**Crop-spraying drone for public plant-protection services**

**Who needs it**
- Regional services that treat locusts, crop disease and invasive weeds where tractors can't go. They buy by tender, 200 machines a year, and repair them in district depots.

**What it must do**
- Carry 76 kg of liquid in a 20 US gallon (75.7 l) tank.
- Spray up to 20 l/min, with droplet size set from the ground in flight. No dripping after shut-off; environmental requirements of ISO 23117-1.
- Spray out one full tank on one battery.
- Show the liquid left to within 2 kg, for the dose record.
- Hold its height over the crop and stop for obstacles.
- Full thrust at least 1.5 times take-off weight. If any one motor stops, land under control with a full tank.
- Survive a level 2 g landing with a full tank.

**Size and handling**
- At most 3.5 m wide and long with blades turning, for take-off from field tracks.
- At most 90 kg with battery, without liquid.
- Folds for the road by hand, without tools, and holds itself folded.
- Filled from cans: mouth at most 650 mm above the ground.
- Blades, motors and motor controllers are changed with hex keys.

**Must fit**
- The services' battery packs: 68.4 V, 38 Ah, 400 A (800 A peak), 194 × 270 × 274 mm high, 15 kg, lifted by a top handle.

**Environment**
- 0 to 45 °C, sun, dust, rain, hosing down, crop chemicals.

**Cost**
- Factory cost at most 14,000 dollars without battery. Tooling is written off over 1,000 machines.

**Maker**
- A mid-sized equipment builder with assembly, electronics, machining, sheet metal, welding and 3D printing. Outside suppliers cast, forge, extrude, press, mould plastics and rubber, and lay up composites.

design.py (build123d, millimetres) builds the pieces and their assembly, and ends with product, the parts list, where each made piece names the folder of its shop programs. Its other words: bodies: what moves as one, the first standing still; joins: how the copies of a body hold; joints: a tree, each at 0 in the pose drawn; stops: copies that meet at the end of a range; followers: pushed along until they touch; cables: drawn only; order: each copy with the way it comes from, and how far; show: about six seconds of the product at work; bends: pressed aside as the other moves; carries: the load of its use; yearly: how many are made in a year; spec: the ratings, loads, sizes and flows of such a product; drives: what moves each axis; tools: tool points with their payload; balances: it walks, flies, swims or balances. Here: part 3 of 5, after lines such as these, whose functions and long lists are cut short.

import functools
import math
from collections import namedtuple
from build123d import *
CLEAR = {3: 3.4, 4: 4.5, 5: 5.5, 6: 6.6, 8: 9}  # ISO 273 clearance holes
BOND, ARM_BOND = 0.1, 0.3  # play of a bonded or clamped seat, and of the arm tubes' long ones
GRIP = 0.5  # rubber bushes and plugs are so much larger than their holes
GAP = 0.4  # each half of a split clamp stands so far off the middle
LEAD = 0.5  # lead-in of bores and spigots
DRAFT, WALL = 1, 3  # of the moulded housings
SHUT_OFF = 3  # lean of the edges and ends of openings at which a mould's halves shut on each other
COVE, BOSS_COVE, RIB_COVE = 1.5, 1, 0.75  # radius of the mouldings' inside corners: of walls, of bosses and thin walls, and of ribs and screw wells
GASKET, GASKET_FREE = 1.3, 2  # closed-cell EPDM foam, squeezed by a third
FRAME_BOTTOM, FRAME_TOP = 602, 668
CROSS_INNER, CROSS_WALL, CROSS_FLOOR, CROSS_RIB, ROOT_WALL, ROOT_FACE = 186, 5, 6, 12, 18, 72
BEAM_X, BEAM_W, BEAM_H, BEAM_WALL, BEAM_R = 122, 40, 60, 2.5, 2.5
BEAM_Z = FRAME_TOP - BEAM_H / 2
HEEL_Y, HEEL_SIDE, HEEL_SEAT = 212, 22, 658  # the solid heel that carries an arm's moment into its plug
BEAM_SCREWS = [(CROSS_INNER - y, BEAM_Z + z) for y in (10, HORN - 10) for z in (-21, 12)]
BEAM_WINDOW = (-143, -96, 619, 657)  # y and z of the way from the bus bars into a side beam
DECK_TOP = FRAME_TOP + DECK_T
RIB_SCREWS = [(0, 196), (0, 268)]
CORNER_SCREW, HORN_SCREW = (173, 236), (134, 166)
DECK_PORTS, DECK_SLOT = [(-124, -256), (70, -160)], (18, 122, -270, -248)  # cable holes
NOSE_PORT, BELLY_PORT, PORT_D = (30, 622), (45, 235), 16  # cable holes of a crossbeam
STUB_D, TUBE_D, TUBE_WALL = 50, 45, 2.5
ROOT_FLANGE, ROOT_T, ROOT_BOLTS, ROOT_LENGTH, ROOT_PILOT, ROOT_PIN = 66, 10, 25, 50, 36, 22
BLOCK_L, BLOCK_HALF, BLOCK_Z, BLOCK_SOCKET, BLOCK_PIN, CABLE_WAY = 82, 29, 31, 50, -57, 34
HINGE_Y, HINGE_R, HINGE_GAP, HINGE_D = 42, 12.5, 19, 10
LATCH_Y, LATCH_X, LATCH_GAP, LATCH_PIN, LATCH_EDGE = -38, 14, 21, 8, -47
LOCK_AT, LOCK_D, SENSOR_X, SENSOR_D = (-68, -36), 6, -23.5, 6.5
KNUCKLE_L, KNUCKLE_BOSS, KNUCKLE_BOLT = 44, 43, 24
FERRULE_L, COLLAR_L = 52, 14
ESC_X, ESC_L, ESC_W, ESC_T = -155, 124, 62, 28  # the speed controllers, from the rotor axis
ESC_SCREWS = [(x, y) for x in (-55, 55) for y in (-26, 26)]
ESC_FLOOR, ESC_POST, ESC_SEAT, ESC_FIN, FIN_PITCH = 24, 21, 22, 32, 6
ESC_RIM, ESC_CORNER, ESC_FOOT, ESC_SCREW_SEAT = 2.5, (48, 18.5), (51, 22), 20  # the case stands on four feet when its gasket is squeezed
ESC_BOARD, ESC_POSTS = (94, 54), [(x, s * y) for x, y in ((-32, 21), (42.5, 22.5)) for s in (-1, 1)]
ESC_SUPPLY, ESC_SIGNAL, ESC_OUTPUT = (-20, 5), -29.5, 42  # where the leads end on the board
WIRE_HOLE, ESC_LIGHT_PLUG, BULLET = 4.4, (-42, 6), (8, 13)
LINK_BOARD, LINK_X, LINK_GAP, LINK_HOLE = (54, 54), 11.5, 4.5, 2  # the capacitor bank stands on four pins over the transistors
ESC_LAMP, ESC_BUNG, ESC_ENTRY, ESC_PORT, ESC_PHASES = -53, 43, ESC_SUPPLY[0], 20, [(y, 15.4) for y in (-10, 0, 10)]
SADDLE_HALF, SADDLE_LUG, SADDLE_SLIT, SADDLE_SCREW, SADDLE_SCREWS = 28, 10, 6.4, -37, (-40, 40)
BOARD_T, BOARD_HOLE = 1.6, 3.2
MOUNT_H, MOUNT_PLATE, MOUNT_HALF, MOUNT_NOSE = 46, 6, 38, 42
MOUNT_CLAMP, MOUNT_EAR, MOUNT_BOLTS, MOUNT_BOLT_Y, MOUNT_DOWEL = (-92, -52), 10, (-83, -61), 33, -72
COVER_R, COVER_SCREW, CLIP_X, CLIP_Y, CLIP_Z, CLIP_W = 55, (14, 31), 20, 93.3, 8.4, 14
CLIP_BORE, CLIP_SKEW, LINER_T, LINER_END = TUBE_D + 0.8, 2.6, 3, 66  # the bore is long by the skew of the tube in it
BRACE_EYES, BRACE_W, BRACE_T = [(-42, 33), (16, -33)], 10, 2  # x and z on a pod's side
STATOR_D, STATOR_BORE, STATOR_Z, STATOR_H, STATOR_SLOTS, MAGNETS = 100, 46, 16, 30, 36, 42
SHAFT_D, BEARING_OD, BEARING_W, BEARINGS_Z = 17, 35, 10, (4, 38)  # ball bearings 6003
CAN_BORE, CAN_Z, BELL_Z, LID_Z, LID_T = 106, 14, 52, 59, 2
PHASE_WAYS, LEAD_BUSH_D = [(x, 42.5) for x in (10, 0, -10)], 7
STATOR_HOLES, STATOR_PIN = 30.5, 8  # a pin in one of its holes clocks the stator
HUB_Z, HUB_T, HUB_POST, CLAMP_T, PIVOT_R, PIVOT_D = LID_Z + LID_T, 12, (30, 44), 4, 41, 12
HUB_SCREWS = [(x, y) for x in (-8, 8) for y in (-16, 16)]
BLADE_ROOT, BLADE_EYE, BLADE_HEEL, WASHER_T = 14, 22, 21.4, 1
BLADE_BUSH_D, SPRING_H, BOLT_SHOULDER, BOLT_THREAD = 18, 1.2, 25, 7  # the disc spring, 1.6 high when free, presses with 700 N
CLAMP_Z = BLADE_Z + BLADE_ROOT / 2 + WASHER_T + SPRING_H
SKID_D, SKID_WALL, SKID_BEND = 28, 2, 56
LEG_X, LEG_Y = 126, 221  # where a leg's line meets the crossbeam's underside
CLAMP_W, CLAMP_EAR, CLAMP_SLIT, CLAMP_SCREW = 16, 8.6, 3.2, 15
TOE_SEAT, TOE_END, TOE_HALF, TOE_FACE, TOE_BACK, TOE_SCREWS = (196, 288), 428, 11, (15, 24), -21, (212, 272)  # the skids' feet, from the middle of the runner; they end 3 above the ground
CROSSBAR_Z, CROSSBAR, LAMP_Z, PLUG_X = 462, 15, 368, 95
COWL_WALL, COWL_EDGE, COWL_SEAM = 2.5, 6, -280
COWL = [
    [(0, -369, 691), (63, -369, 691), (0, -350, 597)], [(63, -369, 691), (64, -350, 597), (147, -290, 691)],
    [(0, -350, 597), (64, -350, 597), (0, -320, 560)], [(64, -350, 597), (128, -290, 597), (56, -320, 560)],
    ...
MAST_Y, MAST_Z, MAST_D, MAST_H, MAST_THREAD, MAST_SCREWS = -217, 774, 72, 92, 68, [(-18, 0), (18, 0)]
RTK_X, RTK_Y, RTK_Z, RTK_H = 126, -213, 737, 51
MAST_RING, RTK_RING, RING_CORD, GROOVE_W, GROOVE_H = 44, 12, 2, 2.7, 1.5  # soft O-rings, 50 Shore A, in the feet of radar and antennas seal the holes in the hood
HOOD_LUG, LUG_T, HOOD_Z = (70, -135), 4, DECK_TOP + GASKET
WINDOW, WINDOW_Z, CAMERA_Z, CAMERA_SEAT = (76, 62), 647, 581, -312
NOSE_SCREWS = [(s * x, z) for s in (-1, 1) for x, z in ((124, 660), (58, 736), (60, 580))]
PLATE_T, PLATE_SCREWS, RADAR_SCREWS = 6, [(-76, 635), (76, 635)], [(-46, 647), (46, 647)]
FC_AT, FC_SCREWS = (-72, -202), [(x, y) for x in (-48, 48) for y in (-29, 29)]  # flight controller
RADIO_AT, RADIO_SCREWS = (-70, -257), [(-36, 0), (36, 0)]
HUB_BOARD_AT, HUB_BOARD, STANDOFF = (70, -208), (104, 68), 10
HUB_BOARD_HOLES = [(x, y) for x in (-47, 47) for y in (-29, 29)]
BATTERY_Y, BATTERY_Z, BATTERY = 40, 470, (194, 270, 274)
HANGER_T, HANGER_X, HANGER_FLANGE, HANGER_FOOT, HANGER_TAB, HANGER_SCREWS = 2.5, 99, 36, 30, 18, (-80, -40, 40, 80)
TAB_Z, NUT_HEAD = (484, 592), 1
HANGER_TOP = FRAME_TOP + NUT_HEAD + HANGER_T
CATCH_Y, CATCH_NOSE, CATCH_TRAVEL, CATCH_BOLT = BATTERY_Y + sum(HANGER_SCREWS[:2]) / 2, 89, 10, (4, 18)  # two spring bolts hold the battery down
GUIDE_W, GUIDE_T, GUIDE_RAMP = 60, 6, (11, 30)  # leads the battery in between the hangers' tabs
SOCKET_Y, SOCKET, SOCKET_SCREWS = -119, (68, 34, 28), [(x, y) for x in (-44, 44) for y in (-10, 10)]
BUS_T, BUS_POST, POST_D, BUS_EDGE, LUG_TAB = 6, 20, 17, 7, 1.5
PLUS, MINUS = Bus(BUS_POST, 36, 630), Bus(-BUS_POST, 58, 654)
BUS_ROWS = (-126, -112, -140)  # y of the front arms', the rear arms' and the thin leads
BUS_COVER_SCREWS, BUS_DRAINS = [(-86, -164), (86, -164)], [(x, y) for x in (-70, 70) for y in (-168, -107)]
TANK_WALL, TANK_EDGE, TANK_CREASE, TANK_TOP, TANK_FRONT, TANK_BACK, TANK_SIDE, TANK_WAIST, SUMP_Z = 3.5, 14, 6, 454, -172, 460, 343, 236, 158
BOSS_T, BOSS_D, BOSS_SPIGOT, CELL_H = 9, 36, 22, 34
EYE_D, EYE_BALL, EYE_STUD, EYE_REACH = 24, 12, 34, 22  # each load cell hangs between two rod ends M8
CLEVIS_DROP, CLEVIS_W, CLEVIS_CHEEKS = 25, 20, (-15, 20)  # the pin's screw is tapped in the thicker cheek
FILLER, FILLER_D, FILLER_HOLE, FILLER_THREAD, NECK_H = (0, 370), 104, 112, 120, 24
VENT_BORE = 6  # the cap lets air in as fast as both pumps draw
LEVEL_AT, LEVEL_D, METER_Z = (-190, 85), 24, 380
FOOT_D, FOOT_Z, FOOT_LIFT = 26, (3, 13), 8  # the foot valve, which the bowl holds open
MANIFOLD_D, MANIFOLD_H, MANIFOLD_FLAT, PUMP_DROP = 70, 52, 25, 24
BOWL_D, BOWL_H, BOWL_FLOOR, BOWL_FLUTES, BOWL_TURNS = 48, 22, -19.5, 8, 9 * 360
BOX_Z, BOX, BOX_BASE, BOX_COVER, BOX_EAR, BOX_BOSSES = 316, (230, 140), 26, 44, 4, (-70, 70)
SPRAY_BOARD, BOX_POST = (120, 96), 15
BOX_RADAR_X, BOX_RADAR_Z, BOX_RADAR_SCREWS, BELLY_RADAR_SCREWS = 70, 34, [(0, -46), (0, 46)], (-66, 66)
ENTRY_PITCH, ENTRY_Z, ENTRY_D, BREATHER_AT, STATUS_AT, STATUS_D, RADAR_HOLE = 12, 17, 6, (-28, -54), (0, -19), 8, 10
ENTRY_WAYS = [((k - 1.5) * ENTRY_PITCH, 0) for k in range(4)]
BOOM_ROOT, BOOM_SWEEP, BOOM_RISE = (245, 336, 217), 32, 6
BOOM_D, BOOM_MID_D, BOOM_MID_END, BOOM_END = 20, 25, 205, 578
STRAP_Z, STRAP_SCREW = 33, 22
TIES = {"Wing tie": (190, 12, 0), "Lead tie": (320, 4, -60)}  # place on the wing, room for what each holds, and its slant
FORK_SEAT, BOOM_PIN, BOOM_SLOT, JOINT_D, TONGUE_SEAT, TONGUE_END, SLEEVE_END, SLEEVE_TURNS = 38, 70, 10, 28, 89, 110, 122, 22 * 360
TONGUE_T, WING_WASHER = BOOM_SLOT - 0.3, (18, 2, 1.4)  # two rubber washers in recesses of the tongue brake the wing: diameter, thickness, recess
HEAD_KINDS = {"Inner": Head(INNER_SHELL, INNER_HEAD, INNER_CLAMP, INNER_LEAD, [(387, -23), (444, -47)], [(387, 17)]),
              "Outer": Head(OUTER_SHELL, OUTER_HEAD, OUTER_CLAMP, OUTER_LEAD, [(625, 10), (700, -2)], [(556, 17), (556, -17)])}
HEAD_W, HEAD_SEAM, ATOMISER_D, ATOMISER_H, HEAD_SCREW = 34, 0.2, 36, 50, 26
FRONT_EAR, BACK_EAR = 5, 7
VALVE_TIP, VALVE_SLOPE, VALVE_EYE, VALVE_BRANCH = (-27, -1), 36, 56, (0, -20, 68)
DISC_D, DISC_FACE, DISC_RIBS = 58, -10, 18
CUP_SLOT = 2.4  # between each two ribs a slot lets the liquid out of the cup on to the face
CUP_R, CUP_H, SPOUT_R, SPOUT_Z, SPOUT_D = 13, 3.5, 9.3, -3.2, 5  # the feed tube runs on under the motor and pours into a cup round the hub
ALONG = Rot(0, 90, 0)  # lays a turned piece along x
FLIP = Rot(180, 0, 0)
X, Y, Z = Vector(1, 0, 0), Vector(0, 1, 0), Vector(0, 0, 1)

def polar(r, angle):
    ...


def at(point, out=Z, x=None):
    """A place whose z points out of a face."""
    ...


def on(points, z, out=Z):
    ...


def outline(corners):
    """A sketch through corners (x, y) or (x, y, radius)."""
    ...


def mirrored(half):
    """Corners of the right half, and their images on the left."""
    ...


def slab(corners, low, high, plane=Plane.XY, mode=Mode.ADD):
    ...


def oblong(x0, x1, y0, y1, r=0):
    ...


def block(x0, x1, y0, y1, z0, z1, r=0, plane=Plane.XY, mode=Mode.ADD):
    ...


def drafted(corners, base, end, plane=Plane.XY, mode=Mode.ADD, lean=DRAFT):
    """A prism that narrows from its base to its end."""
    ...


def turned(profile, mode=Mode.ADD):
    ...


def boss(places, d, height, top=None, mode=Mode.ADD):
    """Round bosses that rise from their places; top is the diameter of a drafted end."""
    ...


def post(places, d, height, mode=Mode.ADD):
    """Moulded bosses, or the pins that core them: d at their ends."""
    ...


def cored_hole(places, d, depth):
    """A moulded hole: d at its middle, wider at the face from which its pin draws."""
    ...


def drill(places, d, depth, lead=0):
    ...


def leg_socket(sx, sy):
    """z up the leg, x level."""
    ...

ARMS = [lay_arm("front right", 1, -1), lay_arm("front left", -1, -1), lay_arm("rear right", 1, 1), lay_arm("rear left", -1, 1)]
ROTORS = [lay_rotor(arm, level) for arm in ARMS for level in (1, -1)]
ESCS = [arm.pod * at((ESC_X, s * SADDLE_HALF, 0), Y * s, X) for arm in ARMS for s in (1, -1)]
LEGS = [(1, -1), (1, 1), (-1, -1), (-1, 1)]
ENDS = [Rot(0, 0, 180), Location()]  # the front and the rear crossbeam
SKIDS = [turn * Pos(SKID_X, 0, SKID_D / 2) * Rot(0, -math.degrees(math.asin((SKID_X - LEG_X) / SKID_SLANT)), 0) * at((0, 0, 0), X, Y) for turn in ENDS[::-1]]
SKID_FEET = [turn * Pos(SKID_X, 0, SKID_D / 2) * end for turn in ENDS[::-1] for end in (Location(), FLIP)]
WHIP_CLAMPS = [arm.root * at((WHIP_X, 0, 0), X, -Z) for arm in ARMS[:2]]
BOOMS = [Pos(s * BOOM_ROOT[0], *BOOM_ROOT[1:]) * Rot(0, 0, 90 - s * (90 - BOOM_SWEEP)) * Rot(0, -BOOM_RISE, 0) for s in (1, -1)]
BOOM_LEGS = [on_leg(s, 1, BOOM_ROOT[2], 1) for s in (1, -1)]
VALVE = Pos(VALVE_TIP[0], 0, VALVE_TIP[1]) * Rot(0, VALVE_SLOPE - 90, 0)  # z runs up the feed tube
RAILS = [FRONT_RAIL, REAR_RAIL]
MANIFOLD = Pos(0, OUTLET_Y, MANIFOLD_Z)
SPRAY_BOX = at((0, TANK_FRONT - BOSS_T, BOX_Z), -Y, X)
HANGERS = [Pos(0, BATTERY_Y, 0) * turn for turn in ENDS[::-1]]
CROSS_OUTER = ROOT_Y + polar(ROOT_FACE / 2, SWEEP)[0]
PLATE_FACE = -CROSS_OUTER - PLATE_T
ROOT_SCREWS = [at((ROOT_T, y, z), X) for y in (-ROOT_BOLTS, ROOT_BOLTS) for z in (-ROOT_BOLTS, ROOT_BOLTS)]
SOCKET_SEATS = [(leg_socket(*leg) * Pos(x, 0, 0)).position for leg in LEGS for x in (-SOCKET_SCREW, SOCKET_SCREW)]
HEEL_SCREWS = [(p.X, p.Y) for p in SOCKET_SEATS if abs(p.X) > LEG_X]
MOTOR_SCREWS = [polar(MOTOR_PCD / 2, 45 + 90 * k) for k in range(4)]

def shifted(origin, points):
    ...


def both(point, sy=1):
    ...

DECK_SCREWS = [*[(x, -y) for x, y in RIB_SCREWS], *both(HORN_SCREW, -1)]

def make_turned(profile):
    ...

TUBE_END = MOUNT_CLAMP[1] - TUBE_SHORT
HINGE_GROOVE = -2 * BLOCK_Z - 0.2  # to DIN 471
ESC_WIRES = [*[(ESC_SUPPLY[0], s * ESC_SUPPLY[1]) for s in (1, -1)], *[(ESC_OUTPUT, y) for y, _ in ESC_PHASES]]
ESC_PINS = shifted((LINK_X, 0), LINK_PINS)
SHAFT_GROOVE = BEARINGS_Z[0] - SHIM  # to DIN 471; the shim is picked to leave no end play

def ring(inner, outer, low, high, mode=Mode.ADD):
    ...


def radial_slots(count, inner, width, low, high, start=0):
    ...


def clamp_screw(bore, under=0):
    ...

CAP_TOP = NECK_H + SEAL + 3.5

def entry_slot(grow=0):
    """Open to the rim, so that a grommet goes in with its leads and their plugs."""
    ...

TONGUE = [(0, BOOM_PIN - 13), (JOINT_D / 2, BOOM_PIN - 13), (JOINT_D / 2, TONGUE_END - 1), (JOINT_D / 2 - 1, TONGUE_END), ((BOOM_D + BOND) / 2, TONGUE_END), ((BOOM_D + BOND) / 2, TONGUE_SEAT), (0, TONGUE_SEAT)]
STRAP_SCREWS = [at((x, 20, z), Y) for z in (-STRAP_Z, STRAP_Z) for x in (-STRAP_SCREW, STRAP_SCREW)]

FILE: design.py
def make_boom_tongue():
    with BuildPart() as tongue:
        turned(TONGUE)
        slab(mirrored([(12.5, BOOM_PIN - 12.5, 12), (12.5, BOOM_PIN + 4), (15, BOOM_PIN + 13.2), (15, TONGUE_END)]), -20, 20, Plane.YZ, Mode.INTERSECT)
        for s in (1, -1):
            block(s * TONGUE_T / 2, s * 20, -20, 20, 0, BOOM_PIN + 13.2, mode=Mode.SUBTRACT)
            drill([at((s * TONGUE_T / 2, 0, BOOM_PIN), X * s)], WING_WASHER[0] + 1, WING_WASHER[2])
        drill([at((15, 0, BOOM_PIN), X)], 6.05, 30)
    return tongue.part


def make_boom_clamp(side):
    """Joins a rear leg, the middle tube and a wing's fork; drawn about the wing's root."""
    home = Pos(*BOOM_ROOT).inverse()
    leg, wing = home * BOOM_LEGS[0], home * BOOMS[0] * ALONG
    inner = BOOM_MID_END - BOOM_ROOT[0]
    with BuildPart() as clamp:
        boss([at((inner - 36, 0, 0), X)], 34, 36 - inner, 40)
        Sphere(23)
        boss([wing], 44, FORK_SEAT, 40)
        boss([home * BOOMS[0] * Pos(24, 0, 14)], 28, 17, 18)  # the knob on its shoulder
        block(-30, 30, -STRAP_Z - 8, STRAP_Z + 8, -20, -GAP, 7, Plane(leg * at((0, 0, 0), -Y, X)))
        drill([leg * Pos(0, 0, 60)], SKID_D, 120)
        drill([at((inner - 36, 0, 0), -X)], BOOM_MID_D + BOND, 36)
        drill([wing * Pos(0, 0, FORK_SEAT)], BOOM_MID_D, FORK_SEAT - 9)
        drill([leg * screw for screw in STRAP_SCREWS], CLEAR[5], 20)
        drill([leg * screw * Pos(0, 0, 40) for screw in STRAP_SCREWS], 10, 40)
        if side < 0:
            mirror(about=Plane.YZ, mode=Mode.REPLACE)
    return clamp.part


def make_boom_strap():
    with BuildPart() as strap:
        slab(mirrored([(STRAP_SCREW + 7, -GAP), (STRAP_SCREW + 7, -11, 2), (16, -11, 5), (9, -19, 6)]), -8, 8)
        drill([Pos(0, 0, 8)], SKID_D, 16)
        drill([at((x, -GAP, 0), Y) for x in (-STRAP_SCREW, STRAP_SCREW)], 5, 12)
    return strap.part


def clamp_screws(kind):
    return [at((x, -FRONT_EAR, z), -Y) for x, z in HEAD_KINDS[kind].ears]


def shell_screws(kind, y=WALL + 1):
    return [at((x, -y, z), -Y) for x, z in HEAD_KINDS[kind].screws]


def half_round(place, d, start, end, mode=Mode.ADD):
    """Half a cylinder that lies on the parting face, with draft on its ends: more on a sleeve's than in its bore."""
    with BuildPart() as half:
        boss([Pos(0, 0, start)], d, end - start)
        drafted(oblong(-d, d, start, end), 0, d, Plane.XZ, Mode.INTERSECT, SHUT_OFF if mode == Mode.ADD else DRAFT)
    add(place * half.part, mode=mode)


def head_places(head):
    motor = Pos(head.foot[0], 0, head.foot[1])
    return motor, motor * VALVE * Pos(0, 0, VALVE_EYE)


def head_shell(head, inset):
    with BuildPart() as shell:
        with BuildSketch(Plane.XZ):
            add(outline([(*c, 7) for c in head.shell]))
            if inset:
                offset(amount=-inset)
        extrude(amount=HEAD_W / 2 - inset, taper=DRAFT)
        fillet(shell.faces().sort_by(Axis.Y)[0].edges(), 5 - inset)
    return shell.part


def head_skin(kind, front):
    """Half of an atomiser's housing, drawn in place on the wing; the screws' heads are sunk in the front one."""
    head = HEAD_KINDS[kind]
    (x0, x1), (motor, eye) = head.clamp, head_places(head)
    with BuildPart() as skin:
        add(head_shell(head, 0))
        half_round(motor, ATOMISER_D + 7, 0, ATOMISER_H + 3.5)
        half_round(ALONG, BOOM_D + 7, x0, x1)
        for x, z in head.ears:
            drafted(oblong(x - 4.5, x + 4.5, math.copysign(8, z), z + math.copysign(4.5, z), 3), 0, FRONT_EAR if front else BACK_EAR, Plane.XZ)
        half_round(eye, 22, -6, 6)
        add(eye * extrude(Plane.XZ * outline(oblong(8, 28, -6, 6)), WALL, mode=Mode.PRIVATE))
        drill([motor * at((0, -23, HEAD_SCREW), -Y)], 7, 2)
        if front:
            post([place * FLIP for place in shell_screws(kind, HEAD_W / 2)], 7.5, HEAD_W / 2 - WALL - 1, Mode.SUBTRACT)
        split(bisect_by=Plane.XZ.offset(HEAD_SEAM))  # so that the screws draw the halves shut on the tube
    return skin.part


def make_head(kind, front):
    head = HEAD_KINDS[kind]
    (x0, x1), (motor, eye), (lead_x, lead_z, slope) = head.clamp, head_places(head), head.lead
    with BuildPart() as half:
        add(head_skin(kind, front))
        with BuildPart(mode=Mode.SUBTRACT):
            add(head_shell(head, WALL))
            post([place * FLIP for place in shell_screws(kind, HEAD_W / 2)], 11.5 if front else 7, HEAD_W / 2, Mode.SUBTRACT)
        half_round(motor, ATOMISER_D + 2 * BOND, -1, ATOMISER_H + 0.3, Mode.SUBTRACT)
        half_round(ALONG, BOOM_D, x0 - 1, x1 + 0.5, Mode.SUBTRACT)
        cored_hole([at((x, 0, z), Y) for x, z in (*head.screws, *head.ears)], 3.8 if front else 2.8, 12)
        drill([eye * Pos(0, 0, 6)], 16, 12)
        block(-12, 0, -7.5, 7.5, -6, 6, plane=Plane(eye), mode=Mode.SUBTRACT)  # the valve snaps in from below
        drill([motor * at((0, -23, HEAD_SCREW), -Y)], CLEAR[3], 6)
        boss([Pos(lead_x, 0, lead_z) * Rot(0, 90 - slope, 0)], 6, 24, mode=Mode.SUBTRACT)
        if not front:
            mirror(about=Plane.XZ, mode=Mode.REPLACE)
    return half.part


def make_disc():
    with BuildPart() as disc:
        cup = [(CUP_R, DISC_FACE, RIB_COVE), (CUP_R + 0.1, DISC_FACE + CUP_H), (CUP_R + 1.3, DISC_FACE + CUP_H), (CUP_R + 1.4, DISC_FACE)]
        skirt = [(14, DISC_FACE - 2, BOSS_COVE), (13.5, -22), (11.8, -22), (11.4, DISC_FACE - 2, BOSS_COVE)]
        turned([(0, -1), (5.4, -1), (5.6, DISC_FACE, BOSS_COVE), *cup, (DISC_D / 2 - 0.05, DISC_FACE), (DISC_D / 2, DISC_FACE - 2), *skirt, (0, DISC_FACE - 2)])
        with BuildSketch(Plane.XY.offset(DISC_FACE)):
            with PolarLocations(21, DISC_RIBS):
                Rectangle(14, 1.2)
        extrude(amount=CUP_H, taper=DRAFT)
        with BuildSketch(Plane.XY.offset(DISC_FACE)):
            with PolarLocations(CUP_R, DISC_RIBS, 180 / DISC_RIBS):
                Rectangle(4, CUP_SLOT)
        extrude(amount=CUP_H, taper=-DRAFT, mode=Mode.SUBTRACT)
        with BuildSketch(Plane.XY.offset(-1)):
            Circle(2.6)
            split(bisect_by=Plane.YZ.offset(2.1), keep=Keep.BOTTOM)  # fits the flat of the motor's shaft
        extrude(amount=DISC_FACE + 1, taper=0.55, mode=Mode.SUBTRACT)
        drill([Pos(0, 0, DISC_FACE)], 3.2, 2)
    return disc.part


# ---------------------------------------------------------------- bought parts


def hex_socket(across, top, depth):
    extrude(Plane.XY.offset(top - depth) * outline([polar(across / math.sqrt(3), 60 * k) for k in range(6)]), depth, mode=Mode.SUBTRACT)


def make_cap_screw(d, length):  # ISO 4762
    head, key = {3: (5.5, 2.5), 4: (7, 3), 5: (8.5, 4), 6: (10, 5), 8: (13, 6)}[d]
    with BuildPart() as screw:
        turned([(0, -length), (0.4 * d, -length), (d / 2, LEAD - length), (d / 2, 0), (head / 2, 0), (head / 2, 0.9 * d), (0.45 * head, d), (0, d)])
        hex_socket(key, d, 0.55 * d)
    return screw.part


def make_button_screw(d, length):  # ISO 7380
    head, key = {3: (5.7, 2), 4: (7.6, 2.5), 5: (9.5, 3)}[d]
    with BuildPart() as screw:
        turned([(0, -length), (0.4 * d, -length), (d / 2, LEAD - length), (d / 2, 0), (head / 2, 0), (head / 2, 0.1 * d), (0.4 * head, 0.35 * d), (0.22 * head, 0.55 * d), (0, 0.55 * d)])
        hex_socket(key, 0.55 * d, 0.4 * d)
    return screw.part


def make_tapping_screw(d, length):
    with BuildPart() as screw:
        turned([(0, -length), (0.1 * d, -length), (d / 2, 0.8 * d - length), (d / 2, 0), (0.95 * d, 0), (0.95 * d, 0.48 * d), (0.62 * d, 0.83 * d), (0, 0.83 * d)])
        hex_socket(0.6 * d, 0.83 * d, 0.45 * d)
    return screw.part


def make_blade_bolt():
    shoulder = BOLT_SHOULDER
    with BuildPart() as bolt:
        turned([(0, -shoulder - BOLT_THREAD), (4, -shoulder - BOLT_THREAD), (4, -shoulder), (PIVOT_D / 2 - 0.02, -shoulder), (PIVOT_D / 2 - 0.02, 0), (9, 0), (9, 3), (7.5, 4.5), (0, 4.5)])
        hex_socket(5, 4.5, 3.5)
    return bolt.part


def make_lock_nut(d):  # ISO 7040
    across, hexagon, height = {6: (10, 5.2, 7), 8: (13, 6.8, 9.2)}[d]
    with BuildPart() as nut:
        slab([polar(across / math.sqrt(3), 60 * k) for k in range(6)], 0, hexagon)
        boss([Pos(0, 0, hexagon)], 0.94 * across, height - hexagon, 0.8 * across)
        boss([Location()], d, height, mode=Mode.SUBTRACT)
    return nut.part


def make_thin_nut():  # ISO 4035 M8
    with BuildPart() as nut:
        slab([polar(13 / math.sqrt(3), 60 * k) for k in range(6)], 0, 4)
        boss([Location()], 8, 4, mode=Mode.SUBTRACT)
    return nut.part

def make_dowel(d, length):  # ISO 2338
    return make_turned([(0, 0), (0.4 * d, 0), (d / 2, 0.1 * d), (d / 2, length - 0.1 * d), (0.4 * d, length), (0, length)])


def make_ring(bore, d, high, low=0):
    return make_turned([(bore / 2, low), (d / 2, low), (d / 2, high), (bore / 2, high)])


def make_circlip(groove, wide, lug, gap):  # DIN 471, 1 thick
    with BuildPart() as clip:
        with BuildSketch():
            with Locations((0, 0.2 * wide)):
                Circle(groove / 2 + 0.8 * wide)
            with Locations((0, -0.3 * groove)):
                Rectangle(gap + 1.8 * lug, groove, align=(Align.CENTER, Align.MAX))
            Circle(groove / 2 + lug, mode=Mode.INTERSECT)
            Circle(groove / 2, mode=Mode.SUBTRACT)
            Rectangle(gap, 2 * groove, align=(Align.CENTER, Align.MAX), mode=Mode.SUBTRACT)
        extrude(amount=1)
    return clip.part


def ring_groove(bore):
    """For an O-ring in a face at z = 0; its corners run outward."""
    return [(bore / 2, 0), (bore / 2, GROOVE_H), (bore / 2 + GROOVE_W, GROOVE_H), (bore / 2 + GROOVE_W, 0)]


BUSH = [(5, -11), (5.8, -11), (6, -10.4), (6, 0), (9, 0), (9, 1), (5, 1)]
RIVET_NUT = [(2.5, -12), (3.45, -12), (3.45, 0), (5, 0), (5, NUT_HEAD), (2.8, NUT_HEAD), (2.8, -6.5), (2.5, -6.5)]
LOCK_PIN = [(0, -69.5), (2, -69.5), (LOCK_D / 2, -67.5), (LOCK_D / 2, 0), (5, 0), (5, 3), (8, 4), (8, 6), (0, 6)]
RTK_ANTENNA = [(1.5, -14), (4, -14), (4, 0), *ring_groove(RTK_RING), (14, 0), (12, RTK_H - 2), (10, RTK_H), (0, RTK_H), (0, 0), (1.5, 0)]
TUBE_PLUG = [(0, 0), (TUBE_D / 2 - TUBE_WALL + GRIP / 2, 0), (TUBE_D / 2 - TUBE_WALL + GRIP / 2, -8), (TUBE_D / 2 - TUBE_WALL - 1, -10), (17, -10), (17, -2), (0, -2)]
HINGE_GUARD = [(CABLE_WAY / 2 - 2.5, -3.8, 1.5), ((CABLE_WAY + GRIP) / 2, -3.8), ((CABLE_WAY + GRIP) / 2, 0), (CABLE_WAY / 2 - 2.5, 0, 1.5)]
LINK_PIN = [(0, 0.3 - BOARD_T), (0.95, 0.3 - BOARD_T), (0.95, 0), (1.6, 0), (1.6, LINK_GAP), (0.95, LINK_GAP), (0.95, LINK_GAP + BOARD_T + 1), (0, LINK_GAP + BOARD_T + 1)]
DISC_SPRING = [(12.5, 0), (12.5, 0.9), (6.1, SPRING_H), (6.1, SPRING_H - 0.9)]  # as fitted
SUPPLY_PLUG = [(0, -BOARD_T - 1), (WIRE_HOLE / 2 - 0.05, -BOARD_T - 1), (WIRE_HOLE / 2 - 0.05, 0), (BULLET[0] / 2, 0), (BULLET[0] / 2, BULLET[1]), (0, BULLET[1])]
PHASE_MOUTH = 8
PHASE_SOCKET = [(0, -8), (3, -8), ((LEAD_BUSH_D + GRIP) / 2, -6), ((LEAD_BUSH_D + GRIP) / 2, 0), (4.5, 0), (4.5, PHASE_MOUTH), (2.65, PHASE_MOUTH), (2.65, -2), (0, -2)]
PHASE_PLUG = [(0, -9), (2, -9), (2.75, -8), (2.75, 0), (BULLET[0] / 2, 0), (BULLET[0] / 2, BULLET[1] - 3), (3, BULLET[1]), (0, BULLET[1])]
GROMMET_L, GROMMET_WAYS = 11, {6: [(0, s * ESC_SUPPLY[1]) for s in (1, -1)], 3.5: [(-6, 2.2), (-6, -2.2)]}
LEVEL_SEAL = [(8, -7), (LEVEL_D / 2 - 1, -7), (LEVEL_D / 2 + 0.6, -TANK_WALL - 0.5), (LEVEL_D / 2 + 0.6, 0), (17, 0), (17, 2), (8, 2)]
LEVEL_SENSOR = [(0, -230), (4, -230), (4, -11), (8, -9), (8, 2), (16, 2), (16, 8), (8, 14), (0, 14)]
BASKET = [(0, -70), (44, -70), (FILLER_D / 2 - 0.5, NECK_H - 3), (FILLER_D / 2 + 1.7, NECK_H - 3), (FILLER_D / 2 + 1.7, NECK_H - 0.2), (FILLER_D / 2 - 1.5, NECK_H - 0.2), (43, -69), (0, -69)]
TANK_VENT = [(VENT_BORE / 2, CAP_TOP - 7), (4.5, CAP_TOP - 7), (5 + GRIP / 2, CAP_TOP - 5), (5 + GRIP / 2, CAP_TOP), (9, CAP_TOP), (8, CAP_TOP + 2), (VENT_BORE / 2, CAP_TOP + 2)]
BREATHER = [(0, -6), (5.5, -6), (6 + GRIP / 2, -4), (6 + GRIP / 2, 0), (8.5, 0), (8, 3), (0, 3.5)]
STATUS_LIGHT = [(0, -12), (STATUS_D / 2 - LEAD, -12), ((STATUS_D - BOND) / 2, -11), ((STATUS_D - BOND) / 2, 0), (5, 0), (5, 1), (3, 2.5), (0, 3)]


def make_cable_bush(hole, length, flange, wall=1):
    r = (hole + GRIP) / 2
    return make_turned([(hole / 2 - wall, -length), (hole / 2 - 0.2, -length), (r, 0.8 - length), (r, 0), (flange / 2, 0), (flange / 2, 1), (hole / 2 - wall, 1)])


def make_lead_grommet():
    """Seals the controller from the tube, and keeps the leads off the edges of saddle and tube."""
    with BuildPart() as grommet:
        boss([FLIP], ESC_PORT + GRIP, GROMMET_L)
        for d, ways in GROMMET_WAYS.items():
            drill(on(ways, 0), d, GROMMET_L)
    return grommet.part


def make_edge_guard(w, h, r, t):
    """Lines a window of w x h in a wall of thickness t."""
    with BuildPart() as guard:
        for grow, low, high in ((GRIP / 2, -t, 0), (1.5, 0, 1)):
            block(-w / 2 - grow, w / 2 + grow, -h / 2 - grow, h / 2 + grow, low, high, r + grow)
        block(1 - w / 2, w / 2 - 1, 1 - h / 2, h / 2 - 1, -t, 1, r - 1, mode=Mode.SUBTRACT)
    return guard.part


def make_clip_liner():
    """Its ends close round the tube by 1.6 mm a side."""
    with BuildPart() as liner:
        with BuildSketch():
            SlotCenterToCenter(CLIP_SKEW, CLIP_BORE + 2 * LINER_T + 0.4)
            SlotCenterToCenter(CLIP_SKEW, CLIP_BORE, mode=Mode.SUBTRACT)
            add(outline(shifted((CLIP_SKEW / 2, 0), [(0, 0), polar(100, -LINER_END), polar(100, LINER_END)])), mode=Mode.SUBTRACT)
        extrude(amount=CLIP_W / 2, both=True)
    return liner.part


def make_stator():
    low, high, r = STATOR_Z, STATOR_Z + STATOR_H, STATOR_D / 2
    with BuildPart() as stator:
        ring(STATOR_BORE / 2, r, low, high)
        radial_slots(STATOR_SLOTS, r - 2.5, 2, low, high)
        drill(on([polar(STATOR_HOLES, 30 * k) for k in range(12)], high), 9, STATOR_H)
        for z, s in ((low, -1), (high, 1)):  # the ends of the coils
            turned([(37.5, z), (38.5, z + 4 * s), (46, z + 4 * s), (47, z)])
    return stator.part


def make_magnet_ring():
    with BuildPart() as magnets:
        ring(STATOR_D / 2 + 0.5, CAN_BORE / 2 - 0.03, STATOR_Z, STATOR_Z + STATOR_H)
        with BuildSketch(Plane.XY.offset(STATOR_Z)):
            with PolarLocations(STATOR_D / 2, MAGNETS):
                Rectangle(4.4, 1.2)
        extrude(amount=STATOR_H, mode=Mode.SUBTRACT)
    return magnets.part


def make_pad(x0, x1, y0, y1, z0, z1, r=0):
    with BuildPart() as pad:
        block(x0, x1, y0, y1, z0, z1, r)
    return pad.part


def make_light():
    with BuildPart() as light:
        block(ESC_LAMP - 5.9, ESC_LAMP + 5.9, -18.9, 18.9, ESC_T - 1.5, ESC_T + 1, 3.5)
        boss(on([(ESC_LAMP, y) for y in (-12, 0, 12)], ESC_T + 1), 9, 1.5, 6)
    return light.part


def make_terminal_bung():
    with BuildPart() as bung:
        block(ESC_BUNG - 5 - GRIP / 2, ESC_BUNG + 5 + GRIP / 2, -16 - GRIP / 2, 16 + GRIP / 2, ESC_FLOOR, ESC_T, 3.5)
        block(ESC_BUNG - 7, ESC_BUNG + 6.5, -19, 19, ESC_T, ESC_T + 1.5, 4)
        for k in range(-2, 3):
            block(ESC_BUNG - 5, ESC_BUNG + 5, 7 * k - 1.5, 7 * k + 1.5, ESC_T + 1.5, ESC_T + 3)
    return bung.part


def make_flight_controller():
    with BuildPart() as unit:
        block(-52, 52, -33, 33, 0, 3, 4)
        block(-42, 42, -33, 33, 3, 20, 3)
        for k in range(-4, 5):
            block(9 * k - 1, 9 * k + 1, -31, 31, 20, 28)
        boss([at((42, y, 12), X) for y in (-16, 0, 16)], 11, 6)
        drill(on(FC_SCREWS, 3), CLEAR[3], 3)
    return unit.part


def make_flanged_box(w, h, t, holes, d):
    """A cased module on a flange 3 thick."""
    with BuildPart() as unit:
        block(-w / 2, w / 2, -h / 2, h / 2, 0, t, 4)
        xs, ys = [p[0] for p in holes], [p[1] for p in holes]
        block(min(xs) - 5, max(xs) + 5, min(ys) - 5, max(ys) + 5, 0, 3, 3)
        drill(on(holes, 3), d, 3)
    return unit.part


def make_nose_radar():
    (_, y0, z0), _, (_, y1, z1) = COWL[0]
    face = at((0, z0 - WINDOW_Z, PLATE_FACE - y0 + 1.5), (0, y0 - y1, z0 - z1))
    with BuildPart() as radar:
        add(make_flanged_box(*WINDOW, 95, [(x, 0) for x, _ in RADAR_SCREWS], CLEAR[4]))
        block(-WINDOW[0] / 2, WINDOW[0] / 2, -WINDOW[1] / 2, WINDOW[1] / 2, 3, 95, 5, mode=Mode.INTERSECT)
        split(bisect_by=Plane(face), keep=Keep.BOTTOM)
        add(make_flanged_box(*WINDOW, 3, [(x, 0) for x, _ in RADAR_SCREWS], CLEAR[4]))
    return radar.part


def make_camera():
    with BuildPart() as camera:
        block(-15, 15, -11, 11, 0, 22, 5)
        with Locations((0, 0, 24)):
            Sphere(10.5)
        boss([Pos(0, 0, 30)], 11, 7)
        boss([at((0, 0, 0), -Z)], 8, 13)
    return camera.part


def make_scanner():
    with BuildPart() as scanner:
        turned([(0, 0), *ring_groove(MAST_RING), (MAST_THREAD / 2, 0), (MAST_THREAD / 2, 10), (12, 10), (12, 18), (29, 18), (29, 80), (0, 84)])
        drill(on(MAST_SCREWS, 0, -Z), 4, 8)
    return scanner.part


def make_whip():
    screw = STUB_D / 2 + CLAMP_SCREW
    with BuildPart() as whip:
        block(screw - 8, screw + 9, -8, 8, CLAMP_EAR, CLAMP_EAR + 3, 3, Plane.XZ)
        block(screw + 8, screw + 18, -CLAMP_EAR - 3, 7, -7, 7, 2)
        boss([at((screw + 18, 0, 0), X)], 11, 125, 9)
        drill([clamp_screw(STUB_D, 3)], CLEAR[5], 3)
    return whip.part


def make_lamp():
    with BuildPart() as lamp:
        block(-21, 21, 4, 84, 19, 37, 5, Plane.XZ)
        for x in (-9, 9):
            drill([at((x, -37, z), -Y) for z in (17, 35, 53, 71)], 14, 2, 1.2)
    return lamp.part


def make_lamp_bracket():
    with BuildPart() as bracket:
        block(-16, 22, -34, -19, -3, 4)
        block(19, 22, -20, -CLAMP_EAR, -8, 4)
        block(19, 37, -8, 8, CLAMP_EAR, CLAMP_EAR + 3, 3, Plane.XZ)
        drill([clamp_screw(SKID_D, 3)], CLEAR[5], 3)
    return bracket.part


def make_payload_plug():
    half = CROSSBAR / 2
    with BuildPart() as plug:
        block(-24, 24, -half - 4, half + 18, -half - 2, half + 5, 3)
        block(-24, 24, -half - 4, half, -half, half, mode=Mode.SUBTRACT)
    return plug.part


def make_battery():
    w, l, h = BATTERY[0] / 2, BATTERY[1] / 2, BATTERY[2]
    seat, nose, ledge = DECK_TOP + SOCKET[2] - BATTERY_Z, SOCKET_Y - BATTERY_Y, HANGER_TOP + CATCH_BOLT[0] - 0.2 - BATTERY_Z
    with BuildPart() as pack:
        block(-w, w, -l, l, 0, h, 8)
        chamfer([*pack.faces().sort_by(Axis.Z)[0].edges(), *pack.faces().sort_by(Axis.Z)[-1].edges()], 3)
        for k in range(-5, 6):  # cooling ribs, front and back
            for s in (1, -1):
                block(16 * k - 2, 16 * k + 2, s * l, s * (l - 4), 26, h - 50, mode=Mode.SUBTRACT)
        block(-34, 34, nose - 17, 5 - l, seat, h - 6, 4)
        for s in (1, -1):
            block(s * BUS_POST - 8, s * BUS_POST + 8, nose - 2, nose + 2, seat - 18, seat)
            block(s * (CATCH_NOSE - 2), s * w, CATCH_Y - BATTERY_Y - 9, CATCH_Y - BATTERY_Y + 9, ledge, ledge + 17, mode=Mode.SUBTRACT)
        slab([(-75, h - 4), (-58, h + 30, 12), (58, h + 30, 12), (75, h - 4), (58, h - 4), (48, h + 19, 6), (-48, h + 19, 6), (-58, h - 4)], -12, 12, Plane.YZ)
        boss([Pos(50, -90, h)], 18, 2)  # its switch
    return pack.part


def post_end(bus):
    return bus.post, 0, bus.z + BUS_T - DECK_TOP


def make_battery_socket():
    w, l, h = SOCKET
    with BuildPart() as socket:
        add(make_flanged_box(w, l, h, SOCKET_SCREWS, CLEAR[4]))
        block(-w / 2 - 1, w / 2 + 1, -l, l, 0, GASKET, mode=Mode.SUBTRACT)
        for bus in (PLUS, MINUS):
            end = post_end(bus)
            block(bus.post - 8, bus.post + 8, -2, 2, 8, h, mode=Mode.SUBTRACT)
            boss([Pos(end)], POST_D, GASKET - end[2])
            drill([at(end, -Z)], 8, 14)
    return socket.part


def make_lug(end, fuse=False):
    """Two lie back to back under one screw."""
    length, _, height = end
    with BuildPart() as lug:
        block(-6, 13, -5.5, 5.5, 0, LUG_TAB, 3)
        boss([at((9, 0, height), X)], 8, length - 9)
        if fuse:
            boss([at((9, 0, height), X)], 12, 29)
        drill([Pos(0, 0, LUG_TAB)], 5.3, LUG_TAB)
    return lug.part


CATCH_SCREWS = [(BEAM_X, BATTERY_Y + y - CATCH_Y) for y in HANGER_SCREWS[:2]]
CATCH_BODY = (HANGER_X + 2, BEAM_X + 14)


def make_catch_body():
    (x0, x1), (low, high) = CATCH_BODY, CATCH_BOLT
    with BuildPart() as body:
        block(x0 + 3, x1, CATCH_SCREWS[0][1] - 7, CATCH_SCREWS[1][1] + 7, 0, 3, 4)
        block(x0, x1, -10, 10, 0, high + 3, 2)
        block(x0, x1 - 3 - 8, -7.1, 7.1, low - 0.1, high + 0.1, mode=Mode.SUBTRACT)
        drill([at((x1, 0, (low + high) / 2), X)], 6.1, 12)
        drill(on(CATCH_SCREWS, 3), CLEAR[5], 3)
    return body.part


def make_catch_bolt():
    """The battery's foot pushes it aside; pulled back by its knob, it rests there until it is pushed."""
    (_, x1), (low, high) = CATCH_BODY, CATCH_BOLT
    tail = x1 - 3 - 8 - CATCH_TRAVEL
    with BuildPart() as bolt:
        slab([(CATCH_NOSE, low), (tail, low), (tail, high), (CATCH_NOSE + 8.5, high), (CATCH_NOSE, low + 1)], -7, 7, Plane.XZ)
        boss([at((tail, 0, (low + high) / 2), X)], 6, x1 - tail)
        boss([at((x1, 0, (low + high) / 2), X)], 10, 9)
        boss([at((x1 + 9, 0, (low + high) / 2), X)], 20, 5)
    return bolt.part


def make_load_cell():
    with BuildPart() as cell:
        block(-13, 13, -8, 8, 0, CELL_H)
        for s, z in ((1, 14), (-1, 18)):
            block(-6 * s, 13 * s, -8, 8, z, z + 2, mode=Mode.SUBTRACT)
        drill([Pos(0, 0, CELL_H), at((0, 0, 0), -Z)], 8, 12)
    return cell.part


def make_rod_end():
    """The stud points down."""
    with BuildPart() as end:
        boss([at((0, -4.5, 0), Y)], EYE_D, 9)
        with BuildPart():
            Sphere(8)
            block(-8, 8, -EYE_BALL / 2, EYE_BALL / 2, -8, 8, mode=Mode.INTERSECT)
        turned([(0, -EYE_STUD), (3.2, -EYE_STUD), (4, 1 - EYE_STUD), (4, -17), (4.4, -13), (4.4, -9), (0, -9)])
        drill([at((0, EYE_BALL / 2, 0), Y)], 8.04, EYE_BALL)
    return end.part


PUMP_OUTLET = (38, 0, 13)


def make_pump_body():
    with BuildPart() as pump:
        turned([(7, -11), (10, -11), (10, 0), (23, 0), (23, 26), (20, 28), (20, 36), (21.5, 36), (21.5, 84), (19, 88), (0, 88), (0, 80), (11, 80), (11, 34), (2.55, 34), (2.55, 19), (19, 19), (19, 6), (7, 6)])
        boss([at((20, 0, PUMP_OUTLET[2]), X)], 11, PUMP_OUTLET[0] - 20)
        drill([at(PUMP_OUTLET, X)], 8, 22)
        boss(on([polar(22, 45 + 90 * k) for k in range(4)], 4), 7, 22)
        radial_slots(12, 9, 2.5, 85, 88)  # ribs of the end cap
    return pump.part


def make_pump_impeller():
    with BuildPart() as impeller:
        turned([(0, 9), (4, 9), (4, 16), (18, 16), (18, 18), (2.5, 18), (2.5, 36), (10.5, 36), (10.5, 78), (0, 78)])
        with BuildSketch(Plane.XY.offset(8)):
            with PolarLocations(11.5, 6):
                Rectangle(12, 1.6, rotation=25)
        extrude(amount=8)
    return impeller.part


def make_foot_valve_seat():
    low, high = FOOT_Z
    with BuildPart() as seat:
        ring(10, FOOT_D / 2, low, high)
        block(-11, 11, -1, 1, low, low + 5)
        boss([Pos(0, 0, low)], 7, 5)
        drill([Pos(0, 0, high)], 4.1, high - low)
    return seat.part


def make_poppet():
    """Its stem stands on the bowl's floor; it shuts the tank as the bowl is unscrewed."""
    tip, collar, head = BOWL_FLOOR - MANIFOLD_H, FOOT_Z[0] - 1, FOOT_Z[1] + FOOT_LIFT
    return make_turned([(0, tip), (2, tip), (2, collar - 2), (3.5, collar - 2), (3.5, collar), (2, collar), (2, head), (12, head), (12, head + 2), (4, head + 4), (0, head + 4)])


def make_o_ring(bore, d):
    with BuildPart() as seal:
        Torus((bore + d) / 2, d / 2)
    return seal.part


METER_PORTS = [(s * 17, t * 52, 22) for s in (1, -1) for t in (1, -1)]


def make_flow_meter():
    with BuildPart() as meter:
        block(-32, 32, -36, 36, 0, 38, 6)
        for x, y, z in METER_PORTS[::2]:
            boss([at((x, -y, z), Y)], 11, 2 * y)
            drill([at((x, y, z), Y)], 8, 2 * y)
        drill([Pos(0, 0, 38)], 17, 33)
        drill([Pos(0, 0, 5)], CLEAR[8], 5)
    return meter.part


def make_cable_entry():
    with BuildPart() as entry:
        for grow, low, high in ((2, -WALL - 2, -WALL - 0.3), (GRIP / 2, -WALL - 0.3, 0), (2, 0, 3)):
            slab(entry_slot(grow), low, high)
        ways = on(ENTRY_WAYS, 3)
        boss(ways, 10.5, 12, 8)
        drill([way * Pos(0, 0, 12) for way in ways], ENTRY_D, 20)
    return entry.part


def make_box_gasket():
    w, h = BOX[0] / 2, BOX[1] / 2
    with BuildPart() as gasket:
        block(-w, w, -h, h, 0, GASKET_FREE, 12)
        block(3 - w, w - 3, 3 - h, h - 3, 0, GASKET_FREE, 9, mode=Mode.SUBTRACT)
    return gasket.part


def make_belly_radar():
    with BuildPart() as radar:
        block(-78, 78, -20, 20, 0, 3, 3)
        block(-58, 58, -20, 20, 3, 12, 4)
        drill(on([(x, 0) for x in BELLY_RADAR_SCREWS], 3), CLEAR[4], 3)
    return radar.part


def make_tie(room):
    with BuildPart() as tie:
        with BuildSketch(Plane.YZ):
            with Locations((0, -room / 2)):
                SlotCenterToCenter(room, BOOM_D + 2.4, rotation=90)
                SlotCenterToCenter(room, BOOM_D, rotation=90, mode=Mode.SUBTRACT)
        extrude(amount=2.4, both=True)
        block(-4, 4, -3.5, 3.5, BOOM_D / 2 + 0.5, BOOM_D / 2 + 6, 1.5)
    return tie.part


def make_atomiser_case():
    with BuildPart() as case:
        turned([(2.55, 0), (ATOMISER_D / 2, 0), (ATOMISER_D / 2, ATOMISER_H), (0, ATOMISER_H), (0, ATOMISER_H - 6), (7.5, ATOMISER_H - 6), (7.5, 8), (2.55, 8)])
        drill([at((0, s * ATOMISER_D / 2, HEAD_SCREW), Y * s) for s in (1, -1)], 3, 7)
    return case.part


def make_atomiser_rotor():
    with BuildPart() as rotor:
        turned([(0, DISC_FACE), (2.5, DISC_FACE), (2.5, 8.1), (7, 8.1), (7, ATOMISER_H - 6.1), (0, ATOMISER_H - 6.1)])
        block(2, 3, -3, 3, DISC_FACE, -0.5, mode=Mode.SUBTRACT)
        drill([at((0, 0, DISC_FACE), -Z)], 3, 7)
    return rotor.part


VALVE_INLET = 88


def make_valve(branch):
    x, z = VALVE_TIP
    spout = [(x, z), (x + (z - SPOUT_Z) / math.tan(math.radians(VALVE_SLOPE)), SPOUT_Z), (-SPOUT_R, SPOUT_Z), (-SPOUT_R, DISC_FACE + CUP_H - 0.5)]
    with BuildPart() as valve:
        with BuildLine() as path:
            FilletPolyline(*[(VALVE.inverse() * Pos(x, 0, z)).position for x, z in spout], radius=3)
        with BuildSketch():
            Circle(SPOUT_D / 2)
            Circle(1.8, mode=Mode.SUBTRACT)
        sweep()
        turned([(1.8, 0), (3, 0), (3, 34), (9.5, 44), (9.5, VALVE_EYE - 6), (8, VALVE_EYE - 6), (8, VALVE_EYE + 6), (9.5, VALVE_EYE + 6), (9.5, 74), (5, 76), (5, VALVE_INLET), (3.5, VALVE_INLET), (3.5, 44), (1.8, 36)])
        boss([at((-7, 0, 69), -X)], 13, 9)  # cap of the diaphragm
        if branch:
            boss([at(VALVE_BRANCH, Y)], 7, 14)
            drill([at(VALVE_BRANCH, -Y)], 5.4, -VALVE_BRANCH[1])
    return valve.part


# ---------------------------------------------------------------- where the copies stand

FACING_FRONT = at((0, 0, 0), -Y, X)
MOTORS, HUBS = [r.motor for r in ROTORS], [r.hub for r in ROTORS]
HINGES, FOLDS, PODS = [a.hinge for a in ARMS], [a.folding for a in ARMS], [a.pod for a in ARMS]
MOUNTS = [pod * turn for pod in PODS for turn in (Location(), FLIP)]
SADDLES = [pod * Pos(ESC_X, 0, 0) for pod in PODS]
COVER_FACE = SPRAY_BOX * Pos(0, 0, BOX_BASE + GASKET)
BELLY_RADAR = COVER_FACE * at((0, -BOX[1] / 2 - 8, 20), -Y, X)
BATTERY_SOCKET = Pos(0, SOCKET_Y, DECK_TOP)
CATCHES = [Pos(0, CATCH_Y, HANGER_TOP) * turn for turn in ENDS[::-1]]
LUG_SEATS = [(arm.sx, BUS_ROWS[arm.sy > 0]) for arm in ARMS] + [(-1, BUS_ROWS[2])]
HUB_BOARD_SEAT = Pos(*HUB_BOARD_AT, FRAME_TOP + STANDOFF)
SPRAY_BOARD_SEAT = SPRAY_BOX * Pos(0, 0, BOX_POST)
ESC_BOARDS = [esc * Pos(0, 0, ESC_POST) * FLIP for esc in ESCS]
LINKS = [Pos(s * rail.link, rail.y, rail.z) for rail in RAILS for s in (1, -1)]
CLEVISES = [Pos(s * rail.link, rail.y, rail.top) for rail in RAILS for s in (1, -1)]
CELLS = [clevis * Pos(0, 0, -CLEVIS_DROP - EYE_REACH - CELL_H) for clevis in CLEVISES]
BOWL_SEAT = MANIFOLD * Pos(0, 0, -MANIFOLD_H)
CAMERA = at((0, CAMERA_SEAT, CAMERA_Z), -Y, X)


def each(frames, *places):
    return [frame * place for frame in frames for place in places]


def lugs(bus):
    """Two for each arm, two for the hub board's feeds, one for the payload."""
    seats = [Pos(s * bus.lugs, y, bus.z - LUG_TAB) * Rot(0, 0, 90 - 90 * s) for s, y in LUG_SEATS]
    return [*each(seats, Location(), FLIP), Pos(bus.lugs, BUS_ROWS[2], bus.z - LUG_TAB)]


def lug_screws(bus):
    return [*each(lugs(bus)[1::2], Pos(0, 0, LUG_TAB)), lugs(bus)[-1] * FLIP]


def tie_places(name):
    x, _, slant = TIES[name]
    return each(BOOMS, Pos(x, 0, 0) * Rot(slant, 0, 0))


def hinge_line(point, z):
    """Pins stand head up, whichever way the arm folds."""
    return [arm.hinge * Pos(point[0], point[1] * arm.side, z) for arm in ARMS]


PLACES = {
    "Crossbeam": ENDS,
    "Right side beam": [Pos(BEAM_X, 0, BEAM_Z)],
    "Left side beam": [Pos(-BEAM_X, 0, BEAM_Z)],
    "Beam screw": [at((s * (BEAM_X + BEAM_W / 2), t * y, z), X * s) for s in (1, -1) for t in (1, -1) for y, z in BEAM_SCREWS],
    "Front deck": [Pos(0, 0, FRAME_TOP)],
    "Port bush": [*each(ENDS, *on(both(BELLY_PORT), FRAME_BOTTOM, -Z), *[at((x, CROSS_OUTER - CROSS_WALL, NOSE_PORT[1]), -Y) for x, _ in both(NOSE_PORT)]), *on(DECK_PORTS, DECK_TOP)],
    "Beam guard": [at((s * (BEAM_X - BEAM_W / 2), sum(BEAM_WINDOW[:2]) / 2, sum(BEAM_WINDOW[2:]) / 2), -X * s, Y) for s in (1, -1)],
    "Deck guard": [Pos(sum(DECK_SLOT[:2]) / 2, sum(DECK_SLOT[2:]) / 2, DECK_TOP)],
    "Rear deck": [Pos(0, 0, FRAME_TOP)],
    "Deck screw": on([*DECK_SCREWS, RIB_SCREWS[1], *both(CORNER_SCREW)], DECK_TOP),
    "Corner screw": on(both(CORNER_SCREW, -1), DECK_TOP + LUG_T),
    "Battery hanger": HANGERS,
    "Rivet nut": each(HANGERS, *on([(BEAM_X, y) for y in HANGER_SCREWS], FRAME_TOP)),
    "Hanger screw": on([p for y in HANGER_SCREWS[2:] for p in both((BEAM_X, BATTERY_Y + y))], HANGER_TOP),
    "Battery": [Pos(0, BATTERY_Y, BATTERY_Z)],
    "Catch body": CATCHES,
    "Catch bolt": CATCHES,
    "Catch screw": each(CATCHES, *on(CATCH_SCREWS, 3)),
    "Battery guide": [Location()],
    "Guide screw": on(RIB_SCREWS[:1], DECK_TOP + GUIDE_T),
    "Battery socket": [BATTERY_SOCKET],
    "Socket gasket": [BATTERY_SOCKET],
    "Socket screw": each([BATTERY_SOCKET], *on(SOCKET_SCREWS, 3)),
    "Plus bar": [Pos(0, 0, PLUS.z)],
    "Minus bar": [Pos(0, 0, MINUS.z)],
    "Bus screw": [at((bus.post, SOCKET_Y, bus.z), -Z) for bus in (MINUS, PLUS)],
    "Motor fuse": lugs(PLUS)[:8],
    "Feed fuse": lugs(PLUS)[8:10],
    "Payload fuse": lugs(PLUS)[10:],
    "Ring lug": lugs(MINUS),
    "Lug screw": [*lug_screws(MINUS), *lug_screws(PLUS)],
    "Bus cover": [Location()],
    "Bus cover screw": on(BUS_COVER_SCREWS, FRAME_TOP - 4, -Z),
    "Flight controller": [Pos(*FC_AT, DECK_TOP)],
    "Radio": [Pos(*RADIO_AT, DECK_TOP)],
    "Avionics screw": on([*shifted(FC_AT, FC_SCREWS), *shifted(RADIO_AT, RADIO_SCREWS)], DECK_TOP + 3),
    "Standoff": on(shifted(HUB_BOARD_AT, HUB_BOARD_HOLES), FRAME_TOP),
    "Hub board": [HUB_BOARD_SEAT],
    "Hub board screw": each([HUB_BOARD_SEAT], *on(HUB_BOARD_HOLES, BOARD_T)),
    "Hood": [Location()],
    "Hood gasket": [Pos(0, 0, DECK_TOP)],
    "Hood screw": on(both(HOOD_LUG), DECK_TOP + LUG_T),
    "Scanning radar": [Pos(0, MAST_Y, MAST_Z)],
    "Mast seal": [Pos(0, MAST_Y, MAST_Z + GROOVE_H / 2)],
    "Radome": [Pos(0, MAST_Y, MAST_Z)],
    "Mast screw": on(shifted((0, MAST_Y), MAST_SCREWS), MAST_Z - COWL_WALL, -Z),
    "RTK antenna": on(both((RTK_X, RTK_Y)), RTK_Z),
    "Antenna seal": on(both((RTK_X, RTK_Y)), RTK_Z + GROOVE_H / 2),
    "Antenna nut": on(both((RTK_X, RTK_Y)), RTK_Z - COWL_WALL, -Z),
    "Sensor plate": [Pos(0, -CROSS_OUTER, 0) * FACING_FRONT],
    "Plate screw": [at((x, PLATE_FACE, z), -Y) for x, z in PLATE_SCREWS],
    "Nose radar": [Pos(0, PLATE_FACE, WINDOW_Z) * FACING_FRONT],
    "Radar screw": [at((x, PLATE_FACE - 3, z), -Y) for x, z in RADAR_SCREWS],
    "Nose": [Location()],
    "Nose screw": [at((x, PLATE_FACE - COWL_WALL, z), -Y) for x, z in NOSE_SCREWS],
    "Camera": [CAMERA],
    "Camera nut": [CAMERA * at((0, 0, -COWL_WALL), -Z)],
    # arms
    "Arm root": [a.root * ALONG for a in ARMS],
    "Root screw": each([a.root for a in ARMS], *ROOT_SCREWS),
    "Front stub": [a.root for a in ARMS[:2]],
    "Rear stub": [a.root for a in ARMS[2:]],
    "Stub pin": [place for a in ARMS for place in (a.root * Pos(ROOT_PIN, 0, -27.5), a.hinge * Pos(BLOCK_PIN, 0, -27.5))],
    "Ferrule": each(HINGES, Pos(-BLOCK_L - FERRULE_L, 0, 0) * ALONG),
    "Hinge block": FOLDS,
    "Block guard": each(FOLDS, at((-0.2, 0, 0), X)),
    "Keeper": each(FOLDS, Pos(-LATCH_X, LATCH_Y, BLOCK_Z)),
    "Keeper nut": each(FOLDS, Pos(-LATCH_X, LATCH_Y, -BLOCK_Z) * FLIP),
    "Lock sensor": each(FOLDS, at((SENSOR_X, -BLOCK_HALF + 12, 0), -Y)),
    "Hinge pin": hinge_line((0, HINGE_Y), BLOCK_Z),
    "Hinge circlip": each(hinge_line((0, HINGE_Y), BLOCK_Z + HINGE_GROOVE), FLIP),
    "Lock pin": hinge_line(LOCK_AT, BLOCK_Z),
    "Knuckle": FOLDS,
    "Knuckle guard": each(FOLDS, at((0.2, 0, 0), -X)),
    "Hinge bush": each(FOLDS, *[at((0, HINGE_Y, s * (HINGE_GAP - 1.1)), Z * s) for s in (1, -1)]),
    "Knuckle bolt": each(FOLDS, Pos(KNUCKLE_BOLT, 0, KNUCKLE_BOSS - 6)),
    "Latch lever": each(FOLDS, Pos(LATCH_X, LATCH_Y, 0)),
    "Lever pin": hinge_line((LATCH_X, LATCH_Y), -30),
    "Collar": each(HINGES, Pos(KNUCKLE_L, 0, 0) * ALONG),
    "Arm tube": PODS,
    "Tube plug": each(PODS, at((TUBE_END, 0, 0), X)),
    "Saddle": SADDLES,
    "Lead grommet": each(ESCS, Pos(ESC_ENTRY, 0, 0)),
    "Saddle screw": each(SADDLES, *[at((x, -SADDLE_LUG, SADDLE_SCREW), -Y) for x in SADDLE_SCREWS]),
    "Controller case": ESCS,
    "Controller gasket": each(ESCS, Pos(0, 0, GASKET - GASKET_FREE)),
    "Thermal pad": ESCS,
    "Controller board": ESC_BOARDS,
    "Link pin": each(ESC_BOARDS, *on(ESC_PINS, BOARD_T)),
    "Link board": each(ESC_BOARDS, Pos(LINK_X, 0, BOARD_T + LINK_GAP)),
    "Supply plug": each(ESC_BOARDS, *on(ESC_WIRES[:2], BOARD_T)),

    "Controller board screw": each(ESCS, *on(ESC_POSTS, ESC_POST - BOARD_T, -Z)),
    "Terminal bung": ESCS,
    "Phase socket": each(ESCS, *[at((ESC_L / 2, y, z), X) for y, z in ESC_PHASES]),
    "Phase plug": each(ESCS, *[at((ESC_L / 2 + PHASE_MOUTH, y, z), X) for y, z in ESC_PHASES]),
    "Motor bush": each(MOTORS, *on(PHASE_WAYS, 4)),
    "Red light": ESCS[:4],
    "Green light": ESCS[4:],
    "Controller screw": each(ESCS, *on(ESC_SCREWS, ESC_SCREW_SEAT)),
    "Motor mount": MOUNTS,
    "Mount dowel": each(PODS, Pos(MOUNT_DOWEL, 0, 19)),
    "Mount bolt": each(MOUNTS, *on([(x, MOUNT_BOLT_Y) for x in MOUNT_BOLTS], MOUNT_EAR)),
    "Pod brace": each(MOUNTS, at((0, MOUNT_HALF + BRACE_T, 0), -Y, X)),
    "Brace screw": each(MOUNTS, *[at((x, MOUNT_HALF + BRACE_T, z), Y) for x, z in BRACE_EYES]),
    "Right pod cover": PODS[::2],
    "Left pod cover": PODS[1::2],
    "Clip liner": [arm.pod * at((CLIP_X + CLIP_W / 2, -arm.sx * CLIP_Y, CLIP_Z), X, Y * -arm.sx) for arm in ARMS],
    "Pod cover screw": each(MOUNTS, *[at((MOUNT_NOSE + 4, s * COVER_SCREW[0], COVER_SCREW[1]), X) for s in (1, -1)]),
    "Whip clamp": WHIP_CLAMPS,
    "Whip antenna": WHIP_CLAMPS,
    "Whip screw": each(WHIP_CLAMPS, clamp_screw(STUB_D, 3)),
    # motors and propellers
    "Motor base": MOTORS,
    "Motor screw": each(MOTORS, *on(MOTOR_SCREWS, -MOUNT_PLATE, -Z)),
    "Stator": MOTORS,
    "Stator pin": each(MOTORS, Pos(STATOR_HOLES, 0, 1)),
    "Bearing outer ring": each(MOTORS, *[Pos(0, 0, z) for z in BEARINGS_Z]),
    "Bearing inner ring": each(MOTORS, *[Pos(0, 0, z) for z in BEARINGS_Z]),
    "Motor shaft": HUBS,
    "Shaft shim": each(HUBS, Pos(0, 0, BEARINGS_Z[0]) * FLIP),
    "Shaft circlip": each(HUBS, Pos(0, 0, SHAFT_GROOVE) * FLIP),
    "Rotor bell": HUBS,
    "Rotor can": HUBS,
    "Magnet ring": HUBS,
    "Motor lid": each(HUBS, Pos(0, 0, LID_Z)),
    "Propeller hub": each(HUBS, Pos(0, 0, HUB_Z)),
    "Blade clamp": each(HUBS, Pos(0, 0, CLAMP_Z)),
    "Hub screw": each(HUBS, *on(HUB_SCREWS, CLAMP_Z + CLAMP_T)),
    "Blade bolt": each(HUBS, *on(both((PIVOT_R, 0)), CLAMP_Z + CLAMP_T)),
    "Blade washer": each(HUBS, *on(both((PIVOT_R, 0)), HUB_Z + HUB_T), *on(both((PIVOT_R, 0)), CLAMP_Z - SPRING_H - WASHER_T)),
    "Blade spring": each(HUBS, *on(both((PIVOT_R, 0)), CLAMP_Z - SPRING_H)),
    "Blade bush": [b for r in ROTORS for b in r.blades],
    "Anticlockwise core": [b for r in ROTORS if r.sense > 0 for b in r.blades],
    "Clockwise core": [b for r in ROTORS if r.sense < 0 for b in r.blades],
    "Anticlockwise blade": [b for r in ROTORS if r.sense > 0 for b in r.blades],
    "Clockwise blade": [b for r in ROTORS if r.sense < 0 for b in r.blades],
    # landing gear
    "Skid": SKIDS,
    "Skid foot": SKID_FEET,
    "Foot saddle": SKID_FEET,
    "Foot screw": each(SKID_FEET, *[at((TOE_FACE[1], y, 0), X) for y in TOE_SCREWS]),
    "Leg socket": [leg_socket(*leg) for leg in LEGS],
    "Leg screw": [at(seat + Z * CROSS_FLOOR) for seat in SOCKET_SEATS if abs(seat.X) < LEG_X],
    "Heel screw": on(HEEL_SCREWS, HEEL_SEAT),
